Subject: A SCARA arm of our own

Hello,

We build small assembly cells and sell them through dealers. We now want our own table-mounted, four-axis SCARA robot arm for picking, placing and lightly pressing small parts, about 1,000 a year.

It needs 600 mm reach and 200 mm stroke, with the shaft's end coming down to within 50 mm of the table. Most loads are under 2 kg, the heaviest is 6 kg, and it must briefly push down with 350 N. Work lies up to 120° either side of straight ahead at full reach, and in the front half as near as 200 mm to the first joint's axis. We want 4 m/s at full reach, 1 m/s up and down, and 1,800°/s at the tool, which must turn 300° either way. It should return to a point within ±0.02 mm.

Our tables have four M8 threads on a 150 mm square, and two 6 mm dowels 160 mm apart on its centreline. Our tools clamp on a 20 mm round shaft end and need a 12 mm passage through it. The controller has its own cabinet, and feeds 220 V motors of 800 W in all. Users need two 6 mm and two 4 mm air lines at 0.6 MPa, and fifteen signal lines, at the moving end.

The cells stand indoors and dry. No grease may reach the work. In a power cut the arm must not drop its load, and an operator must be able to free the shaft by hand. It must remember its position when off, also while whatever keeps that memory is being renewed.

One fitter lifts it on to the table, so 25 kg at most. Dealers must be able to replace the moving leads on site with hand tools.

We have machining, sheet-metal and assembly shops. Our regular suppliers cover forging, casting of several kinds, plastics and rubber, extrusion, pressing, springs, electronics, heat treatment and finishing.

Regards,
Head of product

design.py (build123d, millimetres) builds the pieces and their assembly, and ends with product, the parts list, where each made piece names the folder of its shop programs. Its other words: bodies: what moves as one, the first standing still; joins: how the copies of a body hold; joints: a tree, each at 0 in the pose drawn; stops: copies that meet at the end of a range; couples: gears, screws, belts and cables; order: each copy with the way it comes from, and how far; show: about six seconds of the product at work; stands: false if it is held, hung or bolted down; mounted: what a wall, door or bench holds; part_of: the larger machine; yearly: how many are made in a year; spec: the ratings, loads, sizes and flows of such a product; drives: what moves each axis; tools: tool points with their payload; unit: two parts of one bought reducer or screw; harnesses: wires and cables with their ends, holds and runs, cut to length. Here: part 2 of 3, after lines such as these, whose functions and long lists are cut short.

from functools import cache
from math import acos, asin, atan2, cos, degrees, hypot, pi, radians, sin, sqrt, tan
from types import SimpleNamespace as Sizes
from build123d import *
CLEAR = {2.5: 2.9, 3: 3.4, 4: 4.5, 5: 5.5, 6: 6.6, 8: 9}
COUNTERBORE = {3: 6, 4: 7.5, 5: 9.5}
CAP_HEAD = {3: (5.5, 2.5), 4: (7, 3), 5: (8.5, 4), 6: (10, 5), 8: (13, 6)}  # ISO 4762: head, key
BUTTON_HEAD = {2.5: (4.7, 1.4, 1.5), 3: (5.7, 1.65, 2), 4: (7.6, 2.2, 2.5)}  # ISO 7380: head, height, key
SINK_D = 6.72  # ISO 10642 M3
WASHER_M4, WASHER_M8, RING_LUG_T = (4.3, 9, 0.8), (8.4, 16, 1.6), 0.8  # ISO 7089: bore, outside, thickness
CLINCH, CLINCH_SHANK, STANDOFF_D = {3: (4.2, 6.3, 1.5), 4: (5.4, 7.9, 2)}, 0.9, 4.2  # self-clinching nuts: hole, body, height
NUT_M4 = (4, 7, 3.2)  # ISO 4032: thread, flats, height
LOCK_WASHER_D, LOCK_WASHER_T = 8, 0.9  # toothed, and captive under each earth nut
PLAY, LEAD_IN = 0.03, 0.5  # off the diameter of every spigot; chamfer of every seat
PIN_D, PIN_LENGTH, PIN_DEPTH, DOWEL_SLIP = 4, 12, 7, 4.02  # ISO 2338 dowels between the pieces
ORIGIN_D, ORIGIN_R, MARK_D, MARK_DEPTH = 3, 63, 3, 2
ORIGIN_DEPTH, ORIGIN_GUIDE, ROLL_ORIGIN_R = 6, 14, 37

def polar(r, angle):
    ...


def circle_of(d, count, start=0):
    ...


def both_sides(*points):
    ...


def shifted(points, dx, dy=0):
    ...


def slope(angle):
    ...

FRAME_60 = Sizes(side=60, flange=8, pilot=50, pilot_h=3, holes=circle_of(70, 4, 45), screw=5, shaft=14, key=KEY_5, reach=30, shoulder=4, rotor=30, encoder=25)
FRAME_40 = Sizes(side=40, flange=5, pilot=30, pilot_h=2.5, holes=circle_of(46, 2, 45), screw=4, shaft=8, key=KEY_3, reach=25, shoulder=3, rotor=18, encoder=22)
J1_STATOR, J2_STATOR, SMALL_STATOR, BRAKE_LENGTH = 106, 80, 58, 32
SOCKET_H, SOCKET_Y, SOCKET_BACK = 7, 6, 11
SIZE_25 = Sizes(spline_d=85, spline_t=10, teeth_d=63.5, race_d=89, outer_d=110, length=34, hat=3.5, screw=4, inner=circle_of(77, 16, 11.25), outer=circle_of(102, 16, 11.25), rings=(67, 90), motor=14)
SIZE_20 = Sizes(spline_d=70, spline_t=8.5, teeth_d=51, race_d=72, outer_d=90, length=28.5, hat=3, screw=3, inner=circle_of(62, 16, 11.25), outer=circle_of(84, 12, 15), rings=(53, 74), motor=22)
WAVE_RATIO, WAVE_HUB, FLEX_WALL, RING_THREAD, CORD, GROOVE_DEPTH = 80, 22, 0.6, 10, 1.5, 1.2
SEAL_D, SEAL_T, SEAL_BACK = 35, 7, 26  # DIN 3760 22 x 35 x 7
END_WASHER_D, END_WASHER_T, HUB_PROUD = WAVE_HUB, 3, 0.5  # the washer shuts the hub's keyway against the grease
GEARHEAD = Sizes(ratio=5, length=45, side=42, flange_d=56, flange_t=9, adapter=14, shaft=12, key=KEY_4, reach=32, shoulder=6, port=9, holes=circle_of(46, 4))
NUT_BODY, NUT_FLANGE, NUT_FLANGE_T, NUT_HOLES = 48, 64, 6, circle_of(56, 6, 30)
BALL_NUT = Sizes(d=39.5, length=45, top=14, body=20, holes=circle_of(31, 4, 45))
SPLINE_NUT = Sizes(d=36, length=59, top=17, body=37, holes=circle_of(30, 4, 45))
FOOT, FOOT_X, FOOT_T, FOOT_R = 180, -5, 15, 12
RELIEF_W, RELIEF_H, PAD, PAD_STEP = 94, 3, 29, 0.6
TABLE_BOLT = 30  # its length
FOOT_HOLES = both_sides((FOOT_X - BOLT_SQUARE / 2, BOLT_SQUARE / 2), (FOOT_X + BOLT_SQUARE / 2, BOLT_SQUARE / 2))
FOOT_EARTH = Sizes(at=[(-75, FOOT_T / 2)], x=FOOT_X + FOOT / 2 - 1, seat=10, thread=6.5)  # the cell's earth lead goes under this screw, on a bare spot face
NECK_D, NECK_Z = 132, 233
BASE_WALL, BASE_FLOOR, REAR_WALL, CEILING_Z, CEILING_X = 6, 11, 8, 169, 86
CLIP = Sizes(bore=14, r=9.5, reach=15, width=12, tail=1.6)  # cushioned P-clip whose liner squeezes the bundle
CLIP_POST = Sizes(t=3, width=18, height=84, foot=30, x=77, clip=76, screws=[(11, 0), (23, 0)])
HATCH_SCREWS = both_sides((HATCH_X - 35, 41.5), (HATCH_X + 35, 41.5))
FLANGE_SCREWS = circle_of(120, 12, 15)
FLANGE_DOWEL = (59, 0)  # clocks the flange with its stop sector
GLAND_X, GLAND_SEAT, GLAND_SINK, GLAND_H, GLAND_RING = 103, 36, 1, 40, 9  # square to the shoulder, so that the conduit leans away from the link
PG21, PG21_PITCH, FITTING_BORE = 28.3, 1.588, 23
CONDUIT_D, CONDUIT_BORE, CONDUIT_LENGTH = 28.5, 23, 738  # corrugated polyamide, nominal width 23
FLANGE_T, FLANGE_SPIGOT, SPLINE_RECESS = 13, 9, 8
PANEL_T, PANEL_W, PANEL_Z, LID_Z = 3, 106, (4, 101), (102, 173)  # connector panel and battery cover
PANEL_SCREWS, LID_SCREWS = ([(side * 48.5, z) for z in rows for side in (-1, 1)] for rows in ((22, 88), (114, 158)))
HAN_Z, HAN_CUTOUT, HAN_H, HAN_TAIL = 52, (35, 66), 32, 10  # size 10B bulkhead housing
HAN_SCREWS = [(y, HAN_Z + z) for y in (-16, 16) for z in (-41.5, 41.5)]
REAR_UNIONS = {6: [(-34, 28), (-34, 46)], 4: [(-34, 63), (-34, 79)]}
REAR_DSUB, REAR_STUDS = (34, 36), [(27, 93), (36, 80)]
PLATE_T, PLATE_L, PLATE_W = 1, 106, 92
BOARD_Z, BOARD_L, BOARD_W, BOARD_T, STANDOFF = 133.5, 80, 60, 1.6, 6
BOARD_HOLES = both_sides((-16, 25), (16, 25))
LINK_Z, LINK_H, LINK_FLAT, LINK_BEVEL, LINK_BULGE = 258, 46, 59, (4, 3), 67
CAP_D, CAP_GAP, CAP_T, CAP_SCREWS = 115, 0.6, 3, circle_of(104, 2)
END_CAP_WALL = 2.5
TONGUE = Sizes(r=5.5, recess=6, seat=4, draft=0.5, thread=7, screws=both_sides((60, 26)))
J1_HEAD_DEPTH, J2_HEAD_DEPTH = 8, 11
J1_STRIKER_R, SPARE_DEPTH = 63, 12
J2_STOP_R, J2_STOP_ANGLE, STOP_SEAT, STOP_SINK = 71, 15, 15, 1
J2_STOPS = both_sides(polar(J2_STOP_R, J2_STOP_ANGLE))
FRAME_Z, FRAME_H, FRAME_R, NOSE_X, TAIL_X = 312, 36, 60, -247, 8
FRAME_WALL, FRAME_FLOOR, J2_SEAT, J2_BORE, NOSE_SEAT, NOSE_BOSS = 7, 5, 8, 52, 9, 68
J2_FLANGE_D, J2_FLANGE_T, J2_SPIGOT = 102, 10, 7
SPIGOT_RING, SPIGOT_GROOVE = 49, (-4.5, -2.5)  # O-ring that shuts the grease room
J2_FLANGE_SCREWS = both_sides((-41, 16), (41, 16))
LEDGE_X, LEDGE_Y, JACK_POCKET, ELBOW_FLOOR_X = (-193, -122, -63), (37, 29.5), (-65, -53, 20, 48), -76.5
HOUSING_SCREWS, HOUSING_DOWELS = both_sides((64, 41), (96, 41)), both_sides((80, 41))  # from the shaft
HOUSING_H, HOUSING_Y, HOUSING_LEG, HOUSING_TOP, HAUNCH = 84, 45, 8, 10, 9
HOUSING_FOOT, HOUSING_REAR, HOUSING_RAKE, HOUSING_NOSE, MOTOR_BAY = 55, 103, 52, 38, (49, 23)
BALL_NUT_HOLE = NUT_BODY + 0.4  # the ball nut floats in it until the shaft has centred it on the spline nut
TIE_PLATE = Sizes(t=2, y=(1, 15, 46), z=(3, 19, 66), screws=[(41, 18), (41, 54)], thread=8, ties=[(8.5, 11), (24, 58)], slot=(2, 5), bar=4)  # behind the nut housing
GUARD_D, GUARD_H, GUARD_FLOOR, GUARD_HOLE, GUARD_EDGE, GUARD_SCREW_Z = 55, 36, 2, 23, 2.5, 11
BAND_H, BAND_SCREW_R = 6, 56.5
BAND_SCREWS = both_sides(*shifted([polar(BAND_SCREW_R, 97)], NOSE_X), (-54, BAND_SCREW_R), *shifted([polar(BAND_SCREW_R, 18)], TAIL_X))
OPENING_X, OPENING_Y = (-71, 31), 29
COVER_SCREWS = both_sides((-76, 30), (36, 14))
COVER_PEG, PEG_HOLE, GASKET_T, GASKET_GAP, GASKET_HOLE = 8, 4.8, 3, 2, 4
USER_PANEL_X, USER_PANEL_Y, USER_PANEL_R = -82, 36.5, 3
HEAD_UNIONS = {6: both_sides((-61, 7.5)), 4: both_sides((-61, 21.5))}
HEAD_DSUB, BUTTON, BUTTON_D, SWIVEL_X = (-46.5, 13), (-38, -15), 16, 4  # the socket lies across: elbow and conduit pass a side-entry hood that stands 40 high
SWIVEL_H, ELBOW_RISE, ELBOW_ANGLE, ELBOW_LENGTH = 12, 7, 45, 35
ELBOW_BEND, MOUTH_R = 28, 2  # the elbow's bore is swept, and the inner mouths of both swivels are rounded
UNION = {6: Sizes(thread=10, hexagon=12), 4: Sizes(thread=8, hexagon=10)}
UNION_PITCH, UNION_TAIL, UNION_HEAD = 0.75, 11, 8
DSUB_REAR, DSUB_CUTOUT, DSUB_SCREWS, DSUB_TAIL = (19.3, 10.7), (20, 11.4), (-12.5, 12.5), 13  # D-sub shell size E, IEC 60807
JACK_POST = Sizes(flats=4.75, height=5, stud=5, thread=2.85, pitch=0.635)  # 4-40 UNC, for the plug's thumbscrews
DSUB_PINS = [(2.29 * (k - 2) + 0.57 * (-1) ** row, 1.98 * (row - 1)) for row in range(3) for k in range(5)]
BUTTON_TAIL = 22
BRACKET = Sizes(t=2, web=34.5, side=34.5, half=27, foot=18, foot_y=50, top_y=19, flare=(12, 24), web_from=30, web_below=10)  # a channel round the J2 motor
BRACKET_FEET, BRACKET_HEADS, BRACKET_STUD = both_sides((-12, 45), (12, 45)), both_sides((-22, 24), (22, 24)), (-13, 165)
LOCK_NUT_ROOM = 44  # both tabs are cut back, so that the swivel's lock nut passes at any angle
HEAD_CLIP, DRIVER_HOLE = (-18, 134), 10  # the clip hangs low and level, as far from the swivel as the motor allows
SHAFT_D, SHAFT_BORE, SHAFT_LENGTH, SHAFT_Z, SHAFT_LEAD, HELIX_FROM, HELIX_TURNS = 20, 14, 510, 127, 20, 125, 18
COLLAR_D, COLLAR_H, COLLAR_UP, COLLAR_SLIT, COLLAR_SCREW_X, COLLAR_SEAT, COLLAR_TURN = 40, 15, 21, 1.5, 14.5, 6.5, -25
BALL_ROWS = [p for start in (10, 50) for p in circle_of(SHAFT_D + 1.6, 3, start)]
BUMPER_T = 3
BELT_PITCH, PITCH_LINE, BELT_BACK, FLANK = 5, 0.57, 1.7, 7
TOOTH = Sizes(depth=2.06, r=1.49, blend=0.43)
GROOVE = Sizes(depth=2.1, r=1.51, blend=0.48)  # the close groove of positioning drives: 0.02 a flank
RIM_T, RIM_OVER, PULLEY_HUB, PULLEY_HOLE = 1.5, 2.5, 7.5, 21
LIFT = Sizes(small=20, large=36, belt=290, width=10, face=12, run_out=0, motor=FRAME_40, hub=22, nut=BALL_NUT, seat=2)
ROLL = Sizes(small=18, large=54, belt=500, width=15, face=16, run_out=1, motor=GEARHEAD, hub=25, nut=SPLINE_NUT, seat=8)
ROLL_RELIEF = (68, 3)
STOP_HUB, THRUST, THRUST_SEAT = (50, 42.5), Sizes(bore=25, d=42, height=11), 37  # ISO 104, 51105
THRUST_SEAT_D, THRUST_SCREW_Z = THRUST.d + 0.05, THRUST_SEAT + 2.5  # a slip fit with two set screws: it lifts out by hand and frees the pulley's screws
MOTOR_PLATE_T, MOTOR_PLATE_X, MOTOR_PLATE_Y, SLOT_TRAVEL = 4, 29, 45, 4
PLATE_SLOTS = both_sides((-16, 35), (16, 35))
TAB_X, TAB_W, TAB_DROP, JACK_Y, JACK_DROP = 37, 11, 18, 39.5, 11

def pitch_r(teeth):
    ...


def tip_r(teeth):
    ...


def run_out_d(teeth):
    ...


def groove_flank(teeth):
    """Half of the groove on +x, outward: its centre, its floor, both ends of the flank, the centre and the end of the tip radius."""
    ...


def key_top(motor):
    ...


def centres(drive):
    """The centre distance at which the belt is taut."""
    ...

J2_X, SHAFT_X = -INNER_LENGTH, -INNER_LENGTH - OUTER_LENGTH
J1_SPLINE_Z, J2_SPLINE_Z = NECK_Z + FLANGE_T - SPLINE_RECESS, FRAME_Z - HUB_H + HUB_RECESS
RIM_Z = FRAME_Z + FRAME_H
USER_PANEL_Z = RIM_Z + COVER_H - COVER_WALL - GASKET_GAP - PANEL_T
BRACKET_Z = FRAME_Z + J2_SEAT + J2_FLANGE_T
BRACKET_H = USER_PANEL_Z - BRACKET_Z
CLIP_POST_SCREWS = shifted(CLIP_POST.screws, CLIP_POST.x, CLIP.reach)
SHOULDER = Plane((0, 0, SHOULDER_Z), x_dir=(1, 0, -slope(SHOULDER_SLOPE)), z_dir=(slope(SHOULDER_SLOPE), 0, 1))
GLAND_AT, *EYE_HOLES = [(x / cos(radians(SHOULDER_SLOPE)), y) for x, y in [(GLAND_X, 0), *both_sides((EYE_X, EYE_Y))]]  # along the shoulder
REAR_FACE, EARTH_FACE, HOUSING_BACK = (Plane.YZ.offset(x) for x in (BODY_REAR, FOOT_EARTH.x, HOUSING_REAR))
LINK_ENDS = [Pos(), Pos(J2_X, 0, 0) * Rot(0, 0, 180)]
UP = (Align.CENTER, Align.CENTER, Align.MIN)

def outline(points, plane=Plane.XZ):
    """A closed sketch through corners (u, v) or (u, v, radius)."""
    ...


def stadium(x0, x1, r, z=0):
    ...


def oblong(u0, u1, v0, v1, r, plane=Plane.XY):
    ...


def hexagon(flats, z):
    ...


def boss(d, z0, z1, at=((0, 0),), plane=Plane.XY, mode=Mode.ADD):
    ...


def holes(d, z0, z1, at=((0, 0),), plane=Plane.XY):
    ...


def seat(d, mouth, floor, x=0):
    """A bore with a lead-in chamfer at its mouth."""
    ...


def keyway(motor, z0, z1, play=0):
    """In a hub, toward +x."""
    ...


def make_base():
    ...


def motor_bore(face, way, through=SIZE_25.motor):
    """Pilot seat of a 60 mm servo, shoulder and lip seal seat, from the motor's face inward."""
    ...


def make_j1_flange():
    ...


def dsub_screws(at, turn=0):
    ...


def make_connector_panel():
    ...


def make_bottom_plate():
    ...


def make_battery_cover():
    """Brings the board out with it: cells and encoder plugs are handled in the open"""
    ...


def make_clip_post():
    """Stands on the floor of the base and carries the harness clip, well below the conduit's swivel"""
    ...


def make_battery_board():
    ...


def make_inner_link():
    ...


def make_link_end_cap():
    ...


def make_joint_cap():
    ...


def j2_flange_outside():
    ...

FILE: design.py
def make_j2_flange():
    with BuildPart() as flange:
        revolve(outline(j2_flange_outside() + motor_bore(J2_FLANGE_T, -1, J2_FLANGE_T + J2_SPIGOT)), Axis.Z)
        revolve(outline([(J2_BORE / 2 - GROOVE_DEPTH, z) for z in SPIGOT_GROOVE] + [(J2_BORE / 2, z) for z in SPIGOT_GROOVE[::-1]]), Axis.Z, mode=Mode.SUBTRACT)
        holes(CLEAR[5], 0, J2_FLANGE_T, J2_FLANGE_SCREWS)
        holes(COUNTERBORE[5], J2_FLANGE_T - 5, J2_FLANGE_T, J2_FLANGE_SCREWS)
        holes(5, 0, J2_FLANGE_T, FRAME_60.holes)
        holes(4, 0, J2_FLANGE_T, BRACKET_FEET)
    return flange.part


def make_end_washer():
    with BuildPart() as washer:
        boss(END_WASHER_D, 0, END_WASHER_T)
        chamfer(washer.edges().sort_by(Axis.Z)[0], LEAD_IN)
        holes(CLEAR[5], 0, END_WASHER_T)
    return washer.part


def housing_profile():
    """The extruded channel, as (y, z)."""
    leg, ceiling = HOUSING_Y - HOUSING_LEG, HOUSING_H - HOUSING_TOP
    half = [(HOUSING_Y, HOUSING_H), (HOUSING_Y, 0), (leg, 0), (leg, ceiling - HAUNCH), (leg - HAUNCH, ceiling)]
    return half + [(-y, z) for y, z in half[::-1]]


def lift_plate_screws():
    return shifted(PLATE_SLOTS, centres(LIFT))


def make_nut_housing():
    top = Plane.XY.offset(HOUSING_H)
    with BuildPart() as housing:
        extrude(outline(housing_profile(), Plane.YZ.offset(HOUSING_REAR)), 2 * HOUSING_REAR, dir=(-1, 0, 0))
        split(bisect_by=Plane((HOUSING_FOOT, 0, 0), z_dir=(1, 0, slope(HOUSING_RAKE))), keep=Keep.TOP)
        extrude(stadium(HOUSING_Y - HOUSING_NOSE, 2 * HOUSING_REAR, HOUSING_Y), HOUSING_H, mode=Mode.INTERSECT)
        extrude(oblong(MOTOR_BAY[0], 2 * HOUSING_REAR, -MOTOR_BAY[1], MOTOR_BAY[1], 6, top), -HOUSING_TOP, mode=Mode.SUBTRACT)
        seat(BALL_NUT_HOLE, HOUSING_H, HOUSING_H - HOUSING_TOP)
        holes(4, 0, -HOUSING_TOP - HAUNCH, NUT_HOLES, top)
        holes(4, 0, -10, lift_plate_screws(), top)
        holes(4, 0, 10, HOUSING_SCREWS)
        holes(DOWEL_SLIP, 0, PIN_DEPTH, HOUSING_DOWELS)
        holes(3, 0, -TIE_PLATE.thread, TIE_PLATE.screws, HOUSING_BACK)
    return housing.part


def tie_plate_blank():
    p = TIE_PLATE
    (y0, y1, y2), (z0, z1, z2) = p.y, p.z
    plate = outline([(y, z, 2) for y, z in ((y0, z0), (y2, z0), (y2, z2), (y1, z2), (y1, z1), (y0, z1))], Plane.XY)
    with BuildSketch() as blank:
        add(plate)
        with Locations(*p.screws):
            Circle(CLEAR[3] / 2, mode=Mode.SUBTRACT)
        with Locations(*p.ties), GridLocations(p.bar + p.slot[0], 0, 2, 1):
            RectangleRounded(*p.slot, 0.6, mode=Mode.SUBTRACT)
    return blank.sketch


def make_tie_plate():
    """Holds the lift motor's leads at their fork, and the encoder's again just above the roll belt."""
    with BuildPart() as plate:
        extrude(tie_plate_blank(), TIE_PLATE.t)
    return plate.part


def motor_plate_blank(tab_end):
    with BuildSketch() as blank:
        Rectangle(2 * MOTOR_PLATE_X, 2 * MOTOR_PLATE_Y)
        with Locations((0, JACK_Y)):
            Rectangle(tab_end, TAB_W, align=(Align.MIN, Align.CENTER))
        fillet(blank.vertices().filter_by_position(Axis.X, -MOTOR_PLATE_X, MOTOR_PLATE_X), 2)
        Circle(FRAME_40.pilot / 2 + 0.15, mode=Mode.SUBTRACT)
        with Locations(*PLATE_SLOTS):
            SlotCenterToCenter(SLOT_TRAVEL, CLEAR[4], mode=Mode.SUBTRACT)
        with Locations(*GEARHEAD.holes):
            Circle(CLEAR[4] / 2, mode=Mode.SUBTRACT)
    return blank.sketch


def make_motor_plate():
    """Takes a 40 mm servo below or the gearhead above; a jack screw in the tab draws the belt taut."""
    t = MOTOR_PLATE_T
    tab = [(TAB_X - t - 1, 0), (TAB_X, 0, t), (TAB_X, -TAB_DROP), (TAB_X + t, -TAB_DROP), (TAB_X + t, t, 2 * t), (TAB_X - t - 1, t)]
    with BuildPart() as plate:
        extrude(motor_plate_blank(TAB_X - t), t)
        extrude(outline(tab, Plane.XZ.offset(-JACK_Y)), TAB_W / 2, both=True)
        holes(4, 0, t, FRAME_40.holes)
        holes(4, TAB_X, TAB_X + t, [(JACK_Y, -JACK_DROP)], Plane.YZ)
    return plate.part


def pulley_section(teeth, z):
    """HTD 5M: a round floor, flared flanks, and a radius at each tip."""
    _, floor, root, start, _, end = groove_flank(teeth)
    (root0, root1), (start0, start1), (end0, end1) = (both_sides(p) for p in (root, start, end))
    with BuildLine() as groove:
        RadiusArc(end0, start0, -GROOVE.blend)
        Line(start0, root0)
        ThreePointArc(root0, floor, root1)
        Line(root1, start1)
        RadiusArc(start1, end1, -GROOVE.blend)
        RadiusArc(end1, Vector(end0).rotate(Axis.Z, 360 / teeth), -tip_r(teeth))
    with BuildSketch(Plane.XY.offset(z)) as sketch:
        make_face([edge.rotate(Axis.Z, k * 360 / teeth) for k in range(teeth) for edge in groove.edges()])
    return sketch.sketch


def drive_pulley(drive):
    """z = 0 is the upper face of the rim; the hub lies below. One set screw bears on the key and one on the shaft."""
    low = -RIM_T - PULLEY_HUB
    with BuildPart() as pulley:
        boss(run_out_d(drive.small), 0, drive.face)
        boss(2 * round(tip_r(drive.small) + RIM_OVER), -RIM_T, 0)
        boss(drive.hub, low, -RIM_T)
        extrude(pulley_section(drive.small, drive.run_out), drive.face - drive.run_out)
        seat(drive.motor.shaft, drive.face, low)
        keyway(drive.motor, low, drive.face)
        for side in (Plane.YZ, Plane.XZ):
            holes(4, 0, drive.hub, [(0, -RIM_T - PULLEY_HUB / 2)], side)
    return pulley.part


def make_lift_drive_pulley():
    return drive_pulley(LIFT)


def make_roll_drive_pulley():
    return drive_pulley(ROLL)


def nut_pulley(drive, relief=None, hub=None):
    """Its rim lies above the belt, that of the drive pulley below."""
    with BuildPart() as pulley:
        extrude(pulley_section(drive.large, 0), drive.face - drive.run_out)
        boss(run_out_d(drive.large), 0, drive.face)
        boss(2 * round(tip_r(drive.large) + RIM_OVER), drive.face, drive.face + RIM_T)
        if relief:
            holes(relief[0], 0, relief[1])
            holes(ORIGIN_D, 0, ORIGIN_DEPTH, [(ROLL_ORIGIN_R, 0)])
        if hub:
            boss(hub[0], drive.face, hub[1])
            seat(THRUST_SEAT_D, hub[1], THRUST_SEAT)
            holes(3, -hub[0], hub[0], [(0, THRUST_SCREW_Z)], Plane.XZ)
            holes(COUNTERBORE[4], drive.face + RIM_T, hub[1], drive.nut.holes)
        seat(drive.nut.d, relief[1] if relief else 0, drive.seat)
        holes(PULLEY_HOLE, 0, hub[1] if hub else drive.face + RIM_T)
        holes(CLEAR[4], 0, drive.face + RIM_T, drive.nut.holes)
    return pulley.part


def make_lift_nut_pulley():
    return nut_pulley(LIFT, hub=STOP_HUB)


def make_roll_nut_pulley():
    return nut_pulley(ROLL, ROLL_RELIEF)


def make_panel_bracket():
    """One folded channel, open to the front, with feet on the J2 flange and tabs under the user panel."""
    b, t, top = BRACKET, BRACKET.t, BRACKET_H
    side = [(b.foot_y, 0), (b.foot_y, t), (b.side, t, t), (b.side, top, 2 * t), (b.top_y, top), (b.top_y, top - t), (b.side - t, top - t, t), (b.side - t, 0, 2 * t)]
    half = [(b.foot, 0), (b.foot, b.flare[0]), (b.half, b.flare[1]), (b.half, top)]
    web = [(b.web, 0), (b.web, b.side, 2 * t), (0, b.side), (0, b.side - t), (b.web - t, b.side - t, t), (b.web - t, 0)]
    with BuildPart() as bracket:
        extrude(outline(side, Plane.YZ), b.half, both=True)
        extrude(outline(half + [(-x, z) for x, z in half[::-1]]), b.foot_y, both=True, mode=Mode.INTERSECT)
        extrude(outline(web, Plane.XY.offset(b.web_from)), top - b.web_below - b.web_from)
        mirror(about=Plane.XZ)
        holes(CLEAR[4], 0, t, BRACKET_FEET)
        holes(CLINCH[3][0], top - t, top, BRACKET_HEADS)
        holes(LOCK_NUT_ROOM, top - t, top, [(SWIVEL_X, 0)])
        holes(4, 0, b.side, [BRACKET_STUD], Plane.XZ)
        holes(CLINCH[4][0], 0, -b.side, [HEAD_CLIP], Plane.XZ)
        holes(DRIVER_HOLE, 0, b.side, [HEAD_CLIP], Plane.XZ)
    return bracket.part


def user_panel_outline():
    with BuildSketch() as sketch:
        with BuildLine():
            FilletPolyline((TAIL_X, USER_PANEL_Y), (USER_PANEL_X, USER_PANEL_Y), (USER_PANEL_X, -USER_PANEL_Y), (TAIL_X, -USER_PANEL_Y), radius=USER_PANEL_R)
            ThreePointArc((TAIL_X, -USER_PANEL_Y), (TAIL_X + USER_PANEL_Y, 0), (TAIL_X, USER_PANEL_Y))
        make_face()
    return sketch.sketch


def gasket_window():
    return [(OPENING_X[k], side * OPENING_Y, r) for k, side, r in ((0, -1, 5), (1, -1, 10), (1, 1, 10), (0, 1, 5))]


def make_panel_gasket():
    with BuildPart() as gasket:
        extrude(user_panel_outline(), GASKET_T)
        extrude(outline(gasket_window(), Plane.XY), GASKET_T, mode=Mode.SUBTRACT)
        holes(GASKET_HOLE, 0, GASKET_T, COVER_SCREWS)
    return gasket.part


def user_panel_blank():
    plate = user_panel_outline()
    with BuildSketch() as blank:
        add(plate)
        for d, places in [(PG21, [(SWIVEL_X, 0)]), (BUTTON_D, [BUTTON]), *((UNION[hose].thread, at) for hose, at in HEAD_UNIONS.items())]:
            with Locations(*places):
                Circle(d / 2 + 0.15, mode=Mode.SUBTRACT)
        with Locations(HEAD_DSUB):
            RectangleRounded(*DSUB_CUTOUT, 2, rotation=90, mode=Mode.SUBTRACT)
    return blank.sketch


def make_user_panel():
    with BuildPart() as panel:
        extrude(user_panel_blank(), PANEL_T)
        holes(CLEAR[3], 0, PANEL_T, BRACKET_HEADS)
        holes(STANDOFF_D, 0, PANEL_T, COVER_SCREWS)
        holes(3, 0, PANEL_T, dsub_screws(HEAD_DSUB, 90))
    return panel.part


# ================================================================ bought drives
def servo_section(frame, z):
    """A square with its corners hollowed for the fixing screws."""
    with BuildSketch(Plane.XY.offset(z)) as sketch:
        Rectangle(frame.side, frame.side)
        with GridLocations(frame.side, frame.side, 2, 2):
            reach = frame.side / 2 - frame.holes[0][1] + frame.screw
            RectangleRounded(2 * reach, 2 * reach, frame.screw, mode=Mode.SUBTRACT)
    return sketch.sketch


def socket(frame, y, z, plug):
    """The keyed socket on a servo's +x side."""
    mouth = Plane.YZ.offset(frame.side / 2 + SOCKET_H)
    extrude(oblong(y - 5.5, y + 5.5, z - 7, z + 7, 1, mouth), -SOCKET_H - 1)
    extrude(oblong(y - plug[1] / 2, y + plug[1] / 2, z - plug[0] / 2, z + plug[0] / 2, 0.2, mouth), 0.5 - SOCKET_H, mode=Mode.SUBTRACT)


def servo(frame, length):
    """Flange, stator and power socket; the mounting face is z = 0 and the shaft points to +z."""
    with BuildPart() as case:
        extrude(servo_section(frame, 0), -length)
        extrude(oblong(-frame.side / 2, frame.side / 2, -frame.side / 2, frame.side / 2, 3), -frame.flange)
        boss(frame.pilot - PLAY, 0, frame.pilot_h)
        holes(CLEAR[frame.screw], -frame.flange, 0, frame.holes)
        holes(frame.shaft + 3.06, -length, frame.pilot_h)
        holes(frame.rotor + 1, 9 - length, -frame.flange - 5)
        socket(frame, -SOCKET_Y, SOCKET_BACK - length, (10.4, 7.4))
    return case.part


def servo_brake(frame):
    with BuildPart() as brake:
        extrude(servo_section(frame, 0), -BRAKE_LENGTH)
        holes(frame.shaft + 3.06, -BRAKE_LENGTH, 0)
    return brake.part


def servo_encoder(frame):
    with BuildPart() as encoder:
        extrude(servo_section(frame, 0), -frame.encoder)
        chamfer(encoder.faces().sort_by(Axis.Z)[0].edges(), 1.5)
        holes(frame.shaft + 4, -10, 0)
        socket(frame, SOCKET_Y, SOCKET_BACK - frame.encoder, (6, 9))
    return encoder.part


def key_section(motor):
    key = motor.key
    return oblong(-key.side / 2, key.side / 2, key.start, key.start + key.length, key.side / 2 - 0.1, Plane.YZ.offset(motor.shaft / 2 - key.in_shaft))


def servo_rotor(frame, length, brake=0):
    with BuildPart() as rotor:
        boss(frame.shaft - PLAY, 0, frame.reach)
        chamfer(rotor.edges().sort_by(Axis.Z)[-1], LEAD_IN)
        boss(frame.shaft + 3, -length - brake - 8, frame.shoulder)
        boss(frame.rotor, 9.1 - length, -frame.flange - 5.1)
        extrude(key_section(frame), frame.key.side, mode=Mode.SUBTRACT)
        if frame is FRAME_60:
            holes(5, frame.reach - 12, frame.reach)
    return rotor.part


def parallel_key(motor):
    with BuildPart() as key:
        extrude(key_section(motor), motor.key.side)
    return key.part


def ring_groove(bore, face, way):
    return [(bore / 2 - 0.2, face), (bore / 2 - 0.2, face + way * GROOVE_DEPTH), (bore / 2 + CORD + 0.2, face + way * GROOVE_DEPTH), (bore / 2 + CORD + 0.2, face)]


def circular_spline(size):
    r, teeth = (size.spline_d - PLAY) / 2, size.teeth_d / 2 + 0.05
    with BuildPart() as spline:
        revolve(outline([(teeth, 0), *ring_groove(size.rings[0], 0, 1), (r - LEAD_IN, 0), (r, LEAD_IN), (r, size.spline_t), (teeth, size.spline_t)]), Axis.Z)
        holes(CLEAR[size.screw], 0, size.spline_t, size.inner)
    return spline.part


def raceway(size, gap, z0, z1):
    r, middle = size.race_d / 2 + gap, (size.spline_t + size.length - size.hat) / 2
    return [(r, z0), (r, middle - 2.5), (r + 2.5, middle), (r, middle + 2.5), (r, z1)]


def bearing_inner_ring(size):
    bore, top = size.teeth_d / 2 + 1.5, size.length - size.hat - 1
    with BuildPart() as ring:
        revolve(outline([(bore, top), (bore, size.spline_t), *raceway(size, -0.04, size.spline_t, top)]), Axis.Z)
        holes(size.screw, size.spline_t, size.spline_t + RING_THREAD, size.inner)
    return ring.part


def bearing_outer_ring(size):
    r, low, top = (size.outer_d - PLAY) / 2, size.spline_t + 0.5, size.length - size.hat
    with BuildPart() as ring:
        revolve(outline([(r, top), (r, low + LEAD_IN), (r - LEAD_IN, low), *raceway(size, 0, low, top)]), Axis.Z)
        holes(size.screw, top - RING_THREAD, top, size.outer)
        holes(3, r - 2, r, [(0, low + 4)], Plane.XZ)  # grease port
    return ring.part


def flexspline(size):
    r, teeth, hat = (size.outer_d - PLAY) / 2, size.teeth_d / 2, size.length - size.hat
    rim = size.rings[1] / 2 - 1.5
    sleeve = [(rim, size.length), (rim, hat + FLEX_WALL), (teeth - FLEX_WALL, hat + FLEX_WALL), (teeth - FLEX_WALL, 1), (teeth, 1), (teeth, hat)]
    with BuildPart() as spline:
        revolve(outline([*sleeve, (r, hat), (r, size.length - LEAD_IN), (r - LEAD_IN, size.length), *ring_groove(size.rings[1], size.length, -1)[::-1]]), Axis.Z)
        holes(CLEAR[size.screw], hat, size.length, size.outer)
    return spline.part


def wave_generator(size):
    z0, z1 = FRAME_60.shoulder - size.motor, FRAME_60.reach + HUB_PROUD - size.motor
    with BuildPart() as cam:
        boss(WAVE_HUB, z0, z1)
        chamfer(cam.edges().sort_by(Axis.Z)[0], 1)
        boss(size.teeth_d - 2 * FLEX_WALL - 0.1, 1.5, size.spline_t - 1)
        holes(FRAME_60.shaft, z0, z1)
        keyway(FRAME_60, z0, z1, PLAY)
    return cam.part


def o_ring(bore):
    with BuildPart() as ring:
        Torus((bore + CORD) / 2, CORD / 2)
    return ring.part


def lip_seal():
    r, lip = SEAL_D / 2, WAVE_HUB / 2
    with BuildPart() as seal:
        revolve(outline([(lip + 1, 0), (r - LEAD_IN, 0), (r, LEAD_IN), (r, SEAL_T), (r - 1.5, SEAL_T), (r - 1.5, 1.5), (lip + 2.5, 1.5), (lip + 2, 6), (lip + 0.8, 6), (lip, 5), (lip, 4.5)]), Axis.Z)
    return seal.part


def gearhead():
    g = GEARHEAD
    with BuildPart() as case:
        boss(g.flange_d, -g.flange_t, 0)
        boss(g.side - 1, -g.length, 0)
        extrude(oblong(-g.side / 2, g.side / 2, -g.side / 2, g.side / 2, 2, Plane.XY.offset(-g.length)), g.adapter)
        boss(FRAME_40.pilot - PLAY, 0, FRAME_40.pilot_h)
        holes(FRAME_40.pilot, -g.length, -g.flange_t)
        holes(g.shaft + 3.06, -g.flange_t, FRAME_40.pilot_h)
        holes(4, -g.flange_t, 0, g.holes)
        holes(4, -g.length, 9 - g.length, FRAME_40.holes)
        holes(6, 0, g.side, [(0, g.port - g.length)], Plane.YZ)
    return case.part


def gearhead_carrier():
    g = GEARHEAD
    with BuildPart() as carrier:
        boss(g.shaft - PLAY, 0, g.reach)
        chamfer(carrier.edges().sort_by(Axis.Z)[-1], LEAD_IN)
        boss(g.shaft + 3, -g.flange_t - 1, g.shoulder)
        boss(FRAME_40.pilot - 1, -g.flange_t - 8, -g.flange_t - 0.1)
        holes(7.2, -g.flange_t - 8, -g.flange_t - 1)
        extrude(key_section(g), g.key.side, mode=Mode.SUBTRACT)
    return carrier.part


def gearhead_sun():
    """The sun pinion with its hub; z = 0 is the motor's face."""
    with BuildPart() as sun:
        boss(18, FRAME_40.shoulder, FRAME_40.reach + 2)
        boss(7, FRAME_40.reach, GEARHEAD.length - GEARHEAD.flange_t - 2.5)
        holes(FRAME_40.shaft - PLAY, 0, FRAME_40.reach + 0.5)
        keyway(FRAME_40, 0, FRAME_40.reach)
        holes(4, 0, 9, [(0, GEARHEAD.port)], Plane.YZ)
    return sun.part


def nut_races(nut, gap):
    r = (nut.d - PLAY) / 2 + gap
    return [p for z in (5 - nut.body, 1) for p in ((r, z - 2), (r + 2, z), (r, z + 2))]


def rotary_nut(nut):
    """The turning part; z = 0 is the underside of its bearing's flange."""
    r, bore, low = (nut.d - PLAY) / 2, SHAFT_D / 2 + 0.02, nut.top - nut.length
    with BuildPart() as ring:
        revolve(outline([(bore, nut.top), (bore, low), (r, low), *nut_races(nut, 0), (r, nut.top - LEAD_IN), (r - LEAD_IN, nut.top)]), Axis.Z)
        holes(4, nut.top - RING_THREAD, nut.top, nut.holes)
        if nut is SPLINE_NUT:
            boss(2.96, low + 4, nut.top - 4, BALL_ROWS)
    return ring.part


def nut_bearing(nut):
    r, bore = (NUT_BODY - PLAY) / 2, (nut.d - PLAY) / 2 + 0.04
    with BuildPart() as ring:
        revolve(outline([(bore, -nut.body), *nut_races(nut, 0.04), (bore, NUT_FLANGE_T), (NUT_FLANGE / 2, NUT_FLANGE_T), (NUT_FLANGE / 2, 0), (r, 0), (r, LEAD_IN - nut.body), (r - LEAD_IN, -nut.body)]), Axis.Z)
        holes(CLEAR[4], 0, NUT_FLANGE_T, NUT_HOLES)
    return ring.part


def thrust_race(gap):
    r, middle = THRUST.d / 2 - 1 - gap, THRUST.height / 2 + gap
    return [(THRUST.bore / 2, middle), (r, middle), (r, THRUST.height - 2 - gap), (r - 0.5, THRUST.height - 2 - gap)]


def thrust_housing_washer():
    r, race = THRUST.d / 2, thrust_race(0)
    with BuildPart() as ring:
        revolve(outline([*race, (race[-1][0], THRUST.height - 1), (r, THRUST.height - 1), (r, LEAD_IN), (r - LEAD_IN, 0), (THRUST.bore / 2, 0)]), Axis.Z)
    return ring.part


def thrust_shaft_washer():
    race = thrust_race(0.04)
    with BuildPart() as ring:
        revolve(outline([*race, (race[-1][0], THRUST.height), (THRUST.bore / 2, THRUST.height)]), Axis.Z)
    return ring.part


def screw_spline_shaft():
    r = (SHAFT_D - PLAY) / 2
    turn = Edge.make_helix(SHAFT_LEAD, SHAFT_LEAD, r + 0.6)
    with BuildPart() as groove:
        with BuildSketch(Plane.XZ):
            with Locations((r + 0.6, 0)):
                Circle(1.7)
        sweep(path=turn, is_frenet=True)
    with BuildPart() as shaft:
        boss(2 * r, 0, SHAFT_LENGTH)
        holes(SHAFT_BORE, 0, SHAFT_LENGTH)
        chamfer(shaft.edges().filter_by(GeomType.CIRCLE), LEAD_IN)
        with Locations(*[(0, 0, HELIX_FROM + k * SHAFT_LEAD) for k in range(HELIX_TURNS)]):
            add(groove.part, rotation=(0, 0, 90), mode=Mode.SUBTRACT)
        holes(3, 0, SHAFT_LENGTH, BALL_ROWS)
        extrude(oblong(-r, r, 5, 16, 1, Plane.XZ.rotated((0, 0, -35)).offset(r - 1)), 2, mode=Mode.SUBTRACT)  # flat for the tool's set screw
    return shaft.part


def belt_tooth():
    """HTD 5M, with its root fillets; it stands on the y axis and points to -x."""
    t = TOOTH
    x, y = shifted([polar(t.r, 90 + FLANK)], t.r - t.depth)[0]
    rise = t.blend * (1 - sin(radians(FLANK)))
    neck = y - (x + rise) * slope(FLANK)
    root = neck + t.blend * cos(radians(FLANK))
    with BuildSketch() as sketch:
        with BuildLine():
            Line((x, y), (-rise, neck))
            RadiusArc((-rise, neck), (0, root), -t.blend)
            Polyline((0, root), (BELT_BACK / 2, root), (BELT_BACK / 2, 0))
            mirror(about=Plane.XZ)
            ThreePointArc((x, y), (-t.depth, 0), (x, -y))
        make_face()
    return sketch.sketch


def timing_belt(drive):
    """The nut's pulley stands on the origin and the motor's toward +x."""
    span, big, small = centres(drive), pitch_r(drive.large), pitch_r(drive.small)
    lean = asin((big - small) / span)
    wrap, run, leave = small * (pi / 2 - lean), span * cos(lean), 90 - degrees(lean)
    land, wheel_land = (tip_r(teeth) + 0.01 for teeth in (drive.small, drive.large))

    def tooth(s):
        """x, y and turn of the tooth that lies s along the pitch line."""
        if s <= wrap:
            return *shifted([polar(land, degrees(s / small))], span)[0], degrees(s / small)
        if s <= wrap + run:
            return *shifted([polar(land, leave)], span - (s - wrap) * cos(lean), (s - wrap) * sin(lean))[0], leave
        turn = leave + degrees((s - wrap - run) / big)
        return *polar(wheel_land, turn), turn

    def loop(over):
        r0, r1 = tip_r(drive.large) + over, tip_r(drive.small) + over
        (x0, y0), (x1, y1) = polar(r0, leave), polar(r1, leave)
        with BuildSketch() as sketch:
            with BuildLine():
                ThreePointArc((x0, y0), (-r0, 0), (x0, -y0))
                Line((x0, -y0), (span + x1, -y1))
                ThreePointArc((span + x1, -y1), (span + r1, 0), (span + x1, y1))
                Line((span + x1, y1), (x0, y0))
            make_face()
        return sketch.sketch

    half = [tooth(s) for s in range(0, drive.belt // 2 + 1, BELT_PITCH)]
    back, inside, form = loop(BELT_BACK), loop(0), belt_tooth()
    with BuildPart() as belt:
        with BuildSketch():
            add(back)
            add(inside, mode=Mode.SUBTRACT)
            with Locations(*[Location((x, y), turn) for x, y, turn in half + [(x, -y, -turn) for x, y, turn in half[1:-1]]]):
                add(form)
        extrude(amount=drive.width)
    return belt.part

# ================================================================ bought fittings
def grip_nut(d, z0, z1, plane):
    """The ribbed cap nut that grips the conduit."""
    with Locations(plane * Pos(0, 0, z1 - 4)):
        Cone(d / 2 - 1, CONDUIT_D / 2 + 1.5, 4, align=UP)
    boss(d - 2, z0, z1 - 4, plane=plane)
    boss(d, z0, z0 + 2, plane=plane)
    boss(2.4, z0 + 4, z1 - 5, circle_of(d - 2.4, 20, 9), plane)
    holes(CONDUIT_D, z0 + 4, z1, plane=plane)


def swivel_race(gap):
    r = PG21 / 2 + 1.3 + gap
    return [(r, SWIVEL_H), (r, 4 + gap), (r + 1, 4 + gap), (r + 1, 1.5), (FITTING_BORE / 2, 1.5)]


def straight_fitting():
    """The threaded foot of the swivelling fitting on the base."""
    r, race = (GLAND_SEAT - 1) / 2, swivel_race(0.1)
    with BuildPart() as fitting:
        revolve(outline([(FITTING_BORE / 2, -10, MOUTH_R), (PG21 / 2, -10), (PG21 / 2, 0), (r, 0), (r, GLAND_RING), (race[0][0], GLAND_RING), *race[1:]]), Axis.Z)
    return fitting.part


def fitting_grip():
    """Turns in that foot, with the conduit."""
    race, nut_z = swivel_race(0), GLAND_H / 2
    with BuildPart() as grip:
        revolve(outline([(FITTING_BORE / 2, SWIVEL_H), *race]), Axis.Z)
        extrude(hexagon(31.5, nut_z), GLAND_RING + 0.3 - nut_z)
        grip_nut(38, nut_z, GLAND_H, Plane.XY)
        holes(FITTING_BORE, 0, GLAND_H)
    return grip.part


def swivel():
    with BuildPart() as base:
        revolve(outline([(FITTING_BORE / 2, -9, MOUTH_R), (PG21 / 2, -9), (PG21 / 2, 0), (22, 0), (22, 5), (18.5, 6), (17, SWIVEL_H - 0.3), (PG21 / 2 + 1.4, SWIVEL_H - 0.3), *swivel_race(0.1)[1:]]), Axis.Z)
    return base.part


def swivel_sleeve():
    with BuildPart() as ring:
        revolve(outline([(PG21 / 2, 1.5), (PG21 / 2, SWIVEL_H), *swivel_race(0)[:-1]]), Axis.Z)
    return ring.part


def elbow_fitting():
    slant = Plane((0, 0, ELBOW_RISE), x_dir=(0, 1, 0), z_dir=(sin(radians(ELBOW_ANGLE)), 0, cos(radians(ELBOW_ANGLE))))
    mitre = Plane((0, 0, ELBOW_RISE), z_dir=(slope(ELBOW_ANGLE / 2), 0, 1))
    with BuildPart() as upper:
        boss(31, -10, 14, plane=slant)
        grip_nut(42, 13, ELBOW_LENGTH, slant)
        split(bisect_by=mitre, keep=Keep.TOP)
    with BuildPart() as elbow:
        boss(PG21, -7, 0)
        boss(31, 0, 20)
        split(bisect_by=mitre, keep=Keep.BOTTOM)
        add(upper.part)
        with BuildLine():
            FilletPolyline((0, 0, -8), (0, 0, ELBOW_RISE), slant.offset(ELBOW_LENGTH).origin, radius=ELBOW_BEND)
        with BuildSketch(Plane.XY.offset(-8)):
            Circle(FITTING_BORE / 2)
        sweep(mode=Mode.SUBTRACT)
        for side in (-1, 1):  # the triangular catch on each cheek
            cheek = Plane.XZ.offset(side * 14.5)
            extrude(outline([(-9, 1), (9, 1), (0, 17)], cheek), 2.5, both=True)
            extrude(outline([(-5.5, 3), (5.5, 3), (0, 13)], cheek.offset(side * 2)), 1.5, both=True, mode=Mode.SUBTRACT)
        extrude(outline([(-14, 1), (-23, 1), (-17, 19), (-7, 20), (-14, 13)]), 2, both=True)  # hinge web of the two-part shell
    return elbow.part


def air_union(hose):
    size = UNION[hose]
    with BuildPart() as union:
        boss(size.thread, -UNION_TAIL, UNION_HEAD)
        extrude(hexagon(size.hexagon, 0), UNION_HEAD / 2)
        holes(hose - 1.5, -UNION_TAIL, UNION_HEAD)
        holes(hose + 1.5, 2, UNION_HEAD)
    return union.part


def release_ring(hose):
    with BuildPart() as ring:
        boss(hose + 1.5, 2, UNION_HEAD + 1)
        boss(hose + 3.5, UNION_HEAD + 1, UNION_HEAD + 3)
        holes(hose, 2, UNION_HEAD + 3)
    return ring.part


def dsub_socket():
    w, h = (v / 2 for v in DSUB_REAR)
    with BuildPart() as shell:
        extrude(oblong(-15.4, 15.4, -6.25, 6.25, 1), 1)
        extrude(outline([(-8.2, 4, 2), (-6.8, -4, 2), (6.8, -4, 2), (8.2, 4, 2)], Plane.XY), 6)
        extrude(oblong(-w, w, -h, h, 2), -DSUB_TAIL)
        holes(3.2, 0, 1, dsub_screws((0, 0)))
        holes(1, 2, 6, DSUB_PINS)
        extrude(oblong(-7.2, 7.2, -2.4, 2.4, 0.2, Plane.XY.offset(-DSUB_TAIL)), 3, mode=Mode.SUBTRACT)  # keyed header
    return shell.part


def jack_post():
    with BuildPart() as post:
        extrude(hexagon(JACK_POST.flats, 0), JACK_POST.height)
        revolve(outline([*shank(3, JACK_POST.stud), (1.5, 0), (0, 0)]), Axis.Z)
        holes(JACK_POST.thread, 1, JACK_POST.height)
    return post.part


def harness_clip():
    """Its screw stands on the origin, and the bundle runs along y"""
    loop, half = [(CLIP.reach, CLIP.r)], CLIP.width / 2
    with BuildPart() as clip:
        extrude(oblong(-half, CLIP.reach, -half, half, 2), CLIP.tail)
        boss(2 * CLIP.r - 0.4, -half, half, loop, Plane.XZ)
        holes(CLIP.bore, -half, half, loop, Plane.XZ)
        holes(CLEAR[4], 0, CLIP.tail)
    return clip.part


def release_button():
    with BuildPart() as button:
        revolve(outline([(0, -BUTTON_TAIL), (7, -BUTTON_TAIL), (7, -10), (BUTTON_D / 2, -10), (BUTTON_D / 2, 0), (10.5, 0), (10.5, 4), (9.8, 4), (9.8, 12, 3), (0, 13)]), Axis.Z)
        extrude(oblong(-5.1, 5.1, -2.5, 2.5, 0.2, Plane.XY.offset(-BUTTON_TAIL)), 5, mode=Mode.SUBTRACT)  # keyed header
    return button.part


def han_housing():
    """Local x lies across it, y along it and z out of the panel."""
    w, h = (v / 2 for v in HAN_CUTOUT)
    with BuildPart() as housing:
        extrude(oblong(-21.5, 21.5, -46.5, 46.5, 4), 4)
        extrude(oblong(-21.5, 21.5, -36.5, 36.5, 5), HAN_H)
        boss(5, -25, 25, [(-10, HAN_H - 4), (10, HAN_H - 4)], Plane.YZ)
        extrude(oblong(1 - w, w - 1, 1 - h, h - 1, 2), HAN_H, mode=Mode.SUBTRACT)
        holes(CLEAR[4], 0, 4, shifted(HAN_SCREWS, 0, -HAN_Z))
    return housing.part


def han_contact(number):
    row, column = divmod(number - 1, 6)
    return 5 * (column - 2.5), 8 * (3 - row)


def han_insert():
    w, h = (v / 2 - 1 for v in HAN_CUTOUT)
    with BuildPart() as insert:
        extrude(oblong(-w, w, -h, h, 2, Plane.XY.offset(-HAN_TAIL)), HAN_TAIL + HAN_H - 9)
        boss(1.6, HAN_H - 9, HAN_H - 1, [han_contact(n) for n in range(1, 43)])
    return insert.part


def han_lever():
    cheek = [(-5, -4, 3), (21, -4, 3), (22, 2, 3), (13, 20, 3), (3, 20, 2), (3, 15, 1), (8, 15, 1.5), (8, 9, 2), (-5, 5, 3)]
    with BuildPart() as lever:
        extrude(outline(cheek, Plane.YZ.offset(22)), 2, dir=(1, 0, 0))
        mirror(about=Plane.YZ)
        boss(5, -22, 22, [(11, 16)], Plane.YZ)
        holes(5.05, -25, 25, plane=Plane.YZ)
        holes(3.5, -25, 25, [(10, 5)], Plane.YZ)
    return lever.part


# ================================================================ standard parts
def shank(d, length):
    return [(0, -length), (0.38 * d, -length), (d / 2, 0.12 * d - length)]


@cache
def cap_screw(d, length):
    head, key = CAP_HEAD[d]
    with BuildPart() as screw:
        revolve(outline([*shank(d, length), (d / 2, 0), (head / 2, 0), (head / 2, 0.9 * d), (head / 2 - 0.08 * d, d), (0, d)]), Axis.Z)
        extrude(hexagon(key, d), -0.55 * d, mode=Mode.SUBTRACT)
    return screw.part


@cache
def button_screw(d, length):
    head, height, key = BUTTON_HEAD[d]
    with BuildPart() as screw:
        with BuildSketch(Plane.XZ):
            with BuildLine():
                Polyline((0.65 * key, height), (0, height), *shank(d, length), (d / 2, 0), (head / 2, 0), (head / 2, 0.15 * height))
                RadiusArc((0.65 * key, height), (head / 2, 0.15 * height), head / 2)
            make_face()
        revolve(axis=Axis.Z)
        extrude(hexagon(key, height), -0.6 * height, mode=Mode.SUBTRACT)
    return screw.part


@cache
def sunk_screw(d, length):
    with BuildPart() as screw:
        revolve(outline([*shank(d, length), (d / 2, (d - SINK_D) / 2), (SINK_D / 2, 0), (0, 0)]), Axis.Z)
        extrude(hexagon(2, 0), -1.3, mode=Mode.SUBTRACT)
    return screw.part


@cache
def set_screw(d, length):
    with BuildPart() as screw:
        revolve(outline([*shank(d, length), (d / 2, 0), (0, 0)]), Axis.Z)
        extrude(hexagon(d / 2, 0), -1.9, mode=Mode.SUBTRACT)
    return screw.part


def nut(d, flats, height):
    with BuildPart() as ring:
        extrude(hexagon(flats, 0), height)
        holes(d, 0, height)
    return ring.part


def earth_nut():
    d, flats, height = NUT_M4
    with BuildPart() as ring:
        boss(LOCK_WASHER_D, 0, LOCK_WASHER_T)
        extrude(hexagon(flats, LOCK_WASHER_T), height)
        holes(d, 0, LOCK_WASHER_T + height)
    return ring.part


def sleeve(bore, d, height):
    with BuildPart() as ring:
        boss(d, 0, height)
        holes(bore, 0, height)
    return ring.part


def clinch_nut(d):
    hole, body, height = CLINCH[d]
    with BuildPart() as ring:
        boss(body, 0, height)
        boss(hole, -CLINCH_SHANK, 0)
        holes(d, -CLINCH_SHANK, height)
    return ring.part


def pin(d, length, ends=2):
    with BuildPart() as rod:
        boss(d, 0, length)
        chamfer(rod.edges().filter_by(GeomType.CIRCLE).sort_by(Axis.Z)[-ends:], 0.4)
    return rod.part


# ================================================================ where the pieces stand
OVER, HALF_TURN = Rot(180, 0, 0), Rot(0, 0, 180)
TABLE = Pos(0, 0, TABLE_BOLT - 2 * WASHER_M8[2] - FOOT_T + PAD_STEP)  # the table's face, from which all heights count; the bolts end in it at z = 0
J1_FLANGE, LINK, LINK_J2, FRAME = TABLE * Pos(0, 0, NECK_Z), TABLE * Pos(0, 0, LINK_Z), TABLE * Pos(J2_X, 0, LINK_Z), TABLE * Pos(J2_X, 0, FRAME_Z)
J1_GEAR, J2_GEAR = TABLE * Pos(0, 0, J1_SPLINE_Z), TABLE * Pos(J2_X, 0, J2_SPLINE_Z) * HALF_TURN * OVER
J1_MOTOR, J2_MOTOR = J1_GEAR * Pos(0, 0, -SIZE_25.motor), J2_GEAR * Pos(0, 0, -SIZE_20.motor)
J2_FLANGE, RIM, HOUSING = FRAME * Pos(0, 0, J2_SEAT), TABLE * Pos(J2_X, 0, RIM_Z), TABLE * Pos(SHAFT_X, 0, RIM_Z)
CAPS = [LINK * Pos(0, 0, LINK_H - CAP_T), LINK_J2 * Pos(0, 0, CAP_T) * OVER]
END_CAPS, TIES, EARTH = [LINK * end for end in LINK_ENDS], HOUSING * HOUSING_BACK.location, TABLE * EARTH_FACE.location
SPLINE, BALL, GUARD = TABLE * Pos(SHAFT_X, 0, FRAME_Z + NOSE_SEAT), HOUSING * Pos(0, 0, HOUSING_H), TABLE * Pos(SHAFT_X, 0, FRAME_Z - GUARD_H)
LIFT_PLATE, ROLL_PLATE = BALL * Pos(centres(LIFT), 0, 0), HOUSING * Pos(centres(ROLL), 0, 0)
ROLL_GEAR = ROLL_PLATE * Pos(0, 0, MOTOR_PLATE_T) * Rot(0, 0, 90) * OVER
J3_MOTOR, J4_MOTOR = LIFT_PLATE, ROLL_GEAR * Pos(0, 0, -GEARHEAD.length)
LIFT_WHEEL, ROLL_WHEEL = BALL * Pos(0, 0, BALL_NUT.top - LIFT.seat), SPLINE * Pos(0, 0, SPLINE_NUT.top - ROLL.seat)
LIFT_PINION, ROLL_PINION = (wheel * Pos(centres(drive), 0, -drive.run_out) for wheel, drive in ((LIFT_WHEEL, LIFT), (ROLL_WHEEL, ROLL)))
CARRIER, STOP_BEARING = ROLL_GEAR * Rot(0, 0, 90), LIFT_WHEEL * Pos(0, 0, THRUST_SEAT)
SHAFT = TABLE * Pos(SHAFT_X, 0, SHAFT_Z)
COLLARS = [SHAFT * Pos(0, 0, z) * Rot(0, 0, COLLAR_TURN) for z in (COLLAR_UP, SHAFT_LENGTH - COLLAR_H)]
STOP_UP = round(GUARD.position.Z - COLLARS[0].position.Z - COLLAR_H - BUMPER_T, 1)
STOP_DOWN = round(STOP_BEARING.position.Z + THRUST.height - COLLARS[1].position.Z + BUMPER_T, 1)
PANEL_BRACKET, POST = TABLE * Pos(J2_X, 0, BRACKET_Z), TABLE * Pos(CLIP_POST.x, CLIP.reach, BASE_FLOOR)
HEAD, REAR = TABLE * Pos(J2_X, 0, USER_PANEL_Z + PANEL_T), TABLE * REAR_FACE.offset(PANEL_T).location  # the outer faces of the two panels
BOTTOM = TABLE * Pos(0, 0, RELIEF_H - PLATE_T)
BOARD, HAN = REAR * Pos(0, BOARD_Z, -STANDOFF) * OVER, REAR * Pos(0, HAN_Z, 0)
GLAND, SWIVEL = TABLE * SHOULDER.location * Pos(*GLAND_AT, -GLAND_SINK), HEAD * Pos(SWIVEL_X, 0, 0)
ELBOW = SWIVEL * Pos(0, 0, SWIVEL_H)
UNIONS = {hose: [HEAD * Pos(*p) for p in HEAD_UNIONS[hose]] + [REAR * Pos(*p) for p in REAR_UNIONS[hose]] for hose in UNION}
CLIPS = [PANEL_BRACKET * Plane.XZ.offset(BRACKET.t - BRACKET.side).location * Pos(*HEAD_CLIP) * Rot(0, 0, -90),
         POST * Plane.YZ.location * Pos(0, CLIP_POST.clip) * HALF_TURN]
DSUBS = [panel * Pos(*at) * Rot(0, 0, 90) for panel, at in ((HEAD, HEAD_DSUB), (REAR, REAR_DSUB))]
STUDS = [PANEL_BRACKET * Plane.XZ.offset(BRACKET.side).location * Pos(*BRACKET_STUD) * OVER, *(REAR * Pos(*at) * OVER for at in REAR_STUDS)]
LUGS = [stud * Pos(0, 0, t) for stud, t in zip(STUDS, (BRACKET.t, PANEL_T, PANEL_T))]
BEHIND = Pos(0, 0, -PANEL_T) * OVER  # from a panel's outer face to its inner
FEET = [TABLE * Pos(x, y, FOOT_T - PAD_STEP * (x < 0)) for x, y in FOOT_HOLES]


def on(place, points, z, turn=Pos()):
    return [place * Pos(x, y, z) * turn for x, y in points]


def up(place, z):
    return place * Pos(0, 0, z)


SCREW_SHAPES = {"ISO4762": cap_screw, "ISO7380": button_screw, "ISO10642": sunk_screw, "ISO4026": set_screw}
SCREWS = {  # name: standard, thread, length, places
    "Table bolt": ("ISO4762", 8, TABLE_BOLT, [up(p, 2 * WASHER_M8[2]) for p in FEET]),
    "Foot earth screw": ("ISO4762", 4, 6, on(EARTH, FOOT_EARTH.at, WASHER_M4[2])),
    "Bottom plate screw": ("ISO7380", 3, 8, on(BOTTOM, HATCH_SCREWS, 0, OVER)),
    "Board screw": ("ISO4762", 3, 6, on(BOARD, BOARD_HOLES, BOARD_T)),
    "Connector panel screw": ("ISO7380", 4, 10, on(REAR, PANEL_SCREWS, 0)),
    "Main connector screw": ("ISO4762", 4, 12, on(REAR, HAN_SCREWS, 4)),
    "Battery cover screw": ("ISO7380", 4, 10, on(REAR, LID_SCREWS, 0)),
    "Clip post screw": ("ISO7380", 4, 12, on(TABLE, CLIP_POST_SCREWS, RELIEF_H, OVER)),
    "Clip screw": ("ISO4762", 4, 6, [up(clip, CLIP.tail) for clip in CLIPS]),
    "J1 flange screw": ("ISO4762", 4, 16, on(J1_FLANGE, FLANGE_SCREWS, FLANGE_T - 4.5)),
    "J1 spline screw": ("ISO4762", 4, 25, on(J1_FLANGE, SIZE_25.inner, 4.5 - FLANGE_SPIGOT, OVER)),
    "J1 motor screw": ("ISO4762", 5, 16, on(J1_MOTOR, FRAME_60.holes, -FRAME_60.flange, OVER)),
    "J1 link screw": ("ISO4762", 4, 35, on(LINK, SIZE_25.outer, LINK_H - J1_HEAD_DEPTH)),
    "J1 stop screw": ("ISO4762", 8, 20, on(LINK, [(J1_STRIKER_R, 0)], 0, OVER)),
    "Wave generator screw": ("ISO4762", 5, 12, [up(motor, FRAME_60.reach + HUB_PROUD + END_WASHER_T) for motor in (J1_MOTOR, J2_MOTOR)]),
    "Joint cap screw": ("ISO10642", 3, 8, [p for cap in CAPS for p in on(cap, CAP_SCREWS, CAP_T)]),
    "End cap screw": ("ISO7380", 3, 8, [p for cap in END_CAPS for p in on(cap, TONGUE.screws, TONGUE.seat - END_CAP_WALL, OVER)]),
    "J2 link screw": ("ISO4762", 3, 20, on(LINK_J2, SIZE_20.outer, J2_HEAD_DEPTH, OVER)),
    "J2 spline screw": ("ISO4762", 3, 25, on(FRAME, SIZE_20.inner, J2_SEAT - 3.5)),
    "J2 flange screw": ("ISO4762", 5, 12, on(J2_FLANGE, J2_FLANGE_SCREWS, J2_FLANGE_T - 5)),
    "J2 motor screw": ("ISO4762", 5, 16, on(J2_MOTOR, FRAME_60.holes, -FRAME_60.flange, OVER)),
    "J2 stop screw": ("ISO4762", 8, 16, on(LINK_J2, J2_STOPS, LINK_H - STOP_SINK)),
    "J2 striker screw": ("ISO4762", 8, 12, on(FRAME, [(-J2_STOP_R, 0)], STOP_SINK, OVER)),
    "Spline nut screw": ("ISO4762", 4, 14, on(SPLINE, NUT_HOLES, NUT_FLANGE_T)),
    "Ball nut screw": ("ISO4762", 4, 14, on(BALL, NUT_HOLES, NUT_FLANGE_T)),
    "Roll pulley screw": ("ISO4762", 4, 16, on(ROLL_WHEEL, SPLINE_NUT.holes, ROLL.face + RIM_T)),
    "Lift pulley screw": ("ISO4762", 4, 16, on(LIFT_WHEEL, BALL_NUT.holes, LIFT.face + RIM_T)),
    "Stop bearing screw": ("ISO4026", 3, 4, [up(LIFT_WHEEL, THRUST_SCREW_Z) * Rot(way, 0, 0) * Pos(0, 0, THRUST.d / 2 + 4) for way in (-90, 90)]),
    "Tie plate screw": ("ISO4762", 3, 8, on(TIES, TIE_PLATE.screws, TIE_PLATE.t)),
    "Guard screw": ("ISO4026", 3, 4, [up(GUARD, GUARD_SCREW_Z) * Rot(0, way, 0) * Pos(0, 0, (NUT_BODY - PLAY) / 2 + 4) for way in (-90, 90)]),
    "Housing screw": ("ISO4762", 4, 40, on(HOUSING, HOUSING_SCREWS, 4.5 - FRAME_H, OVER)),
    "Gearhead screw": ("ISO4762", 4, 10, on(ROLL_PLATE, GEARHEAD.holes, 0, OVER)),
    "Sun set screw": ("ISO4026", 4, 5, [J4_MOTOR * Pos(key_top(FRAME_40) + 5, 0, GEARHEAD.port) * Rot(0, 90, 0)]),
    "J4 motor screw": ("ISO4762", 4, 12, on(J4_MOTOR, FRAME_40.holes, -FRAME_40.flange, OVER)),
    "J3 motor screw": ("ISO4762", 4, 10, on(J3_MOTOR, FRAME_40.holes, -FRAME_40.flange, OVER)),
    "Roll plate screw": ("ISO4762", 4, 12, on(ROLL_PLATE, PLATE_SLOTS, MOTOR_PLATE_T + WASHER_M4[2])),
    "Lift plate screw": ("ISO4762", 4, 12, on(LIFT_PLATE, PLATE_SLOTS, MOTOR_PLATE_T + WASHER_M4[2])),
    "Jack screw": ("ISO4762", 4, 16, [TABLE * Pos(x + 16, JACK_Y, z - JACK_DROP) * Rot(0, 90, 0) for x, z in ((J2_X + JACK_POCKET[0], RIM_Z), (SHAFT_X + HOUSING_REAR, RIM_Z + HOUSING_H))]),
    "Pulley set screw": ("ISO4026", 4, 5, [up(pulley, -RIM_T - PULLEY_HUB / 2) * way * Pos(0, 0, tip + 5) for pulley, motor in ((ROLL_PINION, ROLL.motor), (LIFT_PINION, LIFT.motor))
                                           for way, tip in ((Rot(0, 90, 0), key_top(motor)), (Rot(90, 0, 0), (motor.shaft - PLAY) / 2))]),
    "Collar screw": ("ISO4762", 4, 16, [collar * Pos(COLLAR_SCREW_X, -COLLAR_SEAT, COLLAR_H / 2) * Rot(90, 0, 0) for collar in COLLARS]),
    "Bracket screw": ("ISO4762", 4, 10, on(PANEL_BRACKET, BRACKET_FEET, BRACKET.t)),
    "User panel screw": ("ISO7380", 3, 8, on(HEAD, BRACKET_HEADS, 0)),
    "Cover screw": ("ISO7380", 3, 6, on(HEAD, COVER_SCREWS, COVER_PEG - PANEL_T)),
    "Band screw": ("ISO7380", 2.5, 12, on(RIM, BAND_SCREWS, BAND_H)),
}


def screws(name):
    standard, d, length, places = SCREWS[name]
    return each(places, SCREW_SHAPES[standard](d, length))


def each(places, piece, z=0):
    return [up(place, z) * piece for place in places]


if __name__ == "__main__":
    assembly = Compound(children=[
        TABLE * make_base(),  # Base-1
        BOTTOM * make_bottom_plate(),  # Bottom plate-1
        POST * make_clip_post(),  # Clip post-1
        *each(CLIPS, harness_clip()),  # Harness clip
        up(REAR, -PANEL_T) * make_battery_cover(),  # Battery cover-1
        *each(on(BOARD, BOARD_HOLES, -STANDOFF), sleeve(3, STANDOFF_D, STANDOFF)),  # Standoff
        BOARD * make_battery_board(),  # Battery board-1
        up(REAR, -PANEL_T) * make_connector_panel(),  # Connector panel-1
        HAN * han_housing(),  # Main connector-1
        HAN * han_insert(),  # Main connector insert-1
        *each([HAN * turn * Pos(0, 10, HAN_H - 4) for turn in (Pos(), HALF_TURN)], han_lever()),  # Main connector lever
        *each(on(REAR, HAN_SCREWS, 0, BEHIND), nut(*NUT_M4)),  # Main connector nut
        GLAND * straight_fitting(),  # Conduit fitting-1
        GLAND * fitting_grip(),  # Conduit fitting grip-1
        *each([up(p, k * WASHER_M8[2]) for k in (0, 1) for p in FEET], sleeve(*WASHER_M8)),  # Table washer
        *each(on(EARTH, FOOT_EARTH.at, 0), sleeve(*WASHER_M4)),  # Foot earth washer
        J1_FLANGE * make_j1_flange(),  # J1 flange-1
        J1_FLANGE * Pos(*FLANGE_DOWEL, 0.5 - PIN_DEPTH) * pin(PIN_D, PIN_LENGTH),  # Flange dowel-1
        J1_MOTOR * servo(FRAME_60, J1_STATOR),  # J1 motor-1
        J1_MOTOR * servo_rotor(FRAME_60, J1_STATOR),  # J1 rotor-1
        up(J1_MOTOR, -J1_STATOR) * servo_encoder(FRAME_60),  # J1 encoder-1
        J1_GEAR * circular_spline(SIZE_25),  # J1 circular spline-1
        J1_GEAR * bearing_inner_ring(SIZE_25),  # J1 bearing inner ring-1
        J1_GEAR * bearing_outer_ring(SIZE_25),  # J1 bearing outer ring-1
        J1_GEAR * flexspline(SIZE_25),  # J1 flexspline-1
        J1_GEAR * wave_generator(SIZE_25),  # J1 wave generator-1
        up(J1_GEAR, GROOVE_DEPTH / 2) * o_ring(SIZE_25.rings[0]),  # J1 spline O ring-1
        up(J1_GEAR, SIZE_25.length - GROOVE_DEPTH / 2) * o_ring(SIZE_25.rings[1]),  # J1 link O ring-1
        *each([up(J1_MOTOR, SIZE_25.motor - SEAL_T), up(J2_MOTOR, SIZE_25.motor - SEAL_T)], lip_seal()),  # Lip seal
        *each([J1_MOTOR, J2_MOTOR], parallel_key(FRAME_60)),  # Key
        *each([J1_MOTOR, J2_MOTOR], make_end_washer(), FRAME_60.reach + HUB_PROUD),  # End washer
        LINK * make_inner_link(),  # Inner link-1
        *each(END_CAPS, make_link_end_cap()),  # Link end cap
        *each(CAPS, make_joint_cap()),  # Joint cap
        J2_GEAR * circular_spline(SIZE_20),  # J2 circular spline-1
        J2_GEAR * bearing_inner_ring(SIZE_20),  # J2 bearing inner ring-1
        J2_GEAR * bearing_outer_ring(SIZE_20),  # J2 bearing outer ring-1
        J2_GEAR * flexspline(SIZE_20),  # J2 flexspline-1
        J2_GEAR * wave_generator(SIZE_20),  # J2 wave generator-1
        up(J2_GEAR, GROOVE_DEPTH / 2) * o_ring(SIZE_20.rings[0]),  # J2 spline O ring-1
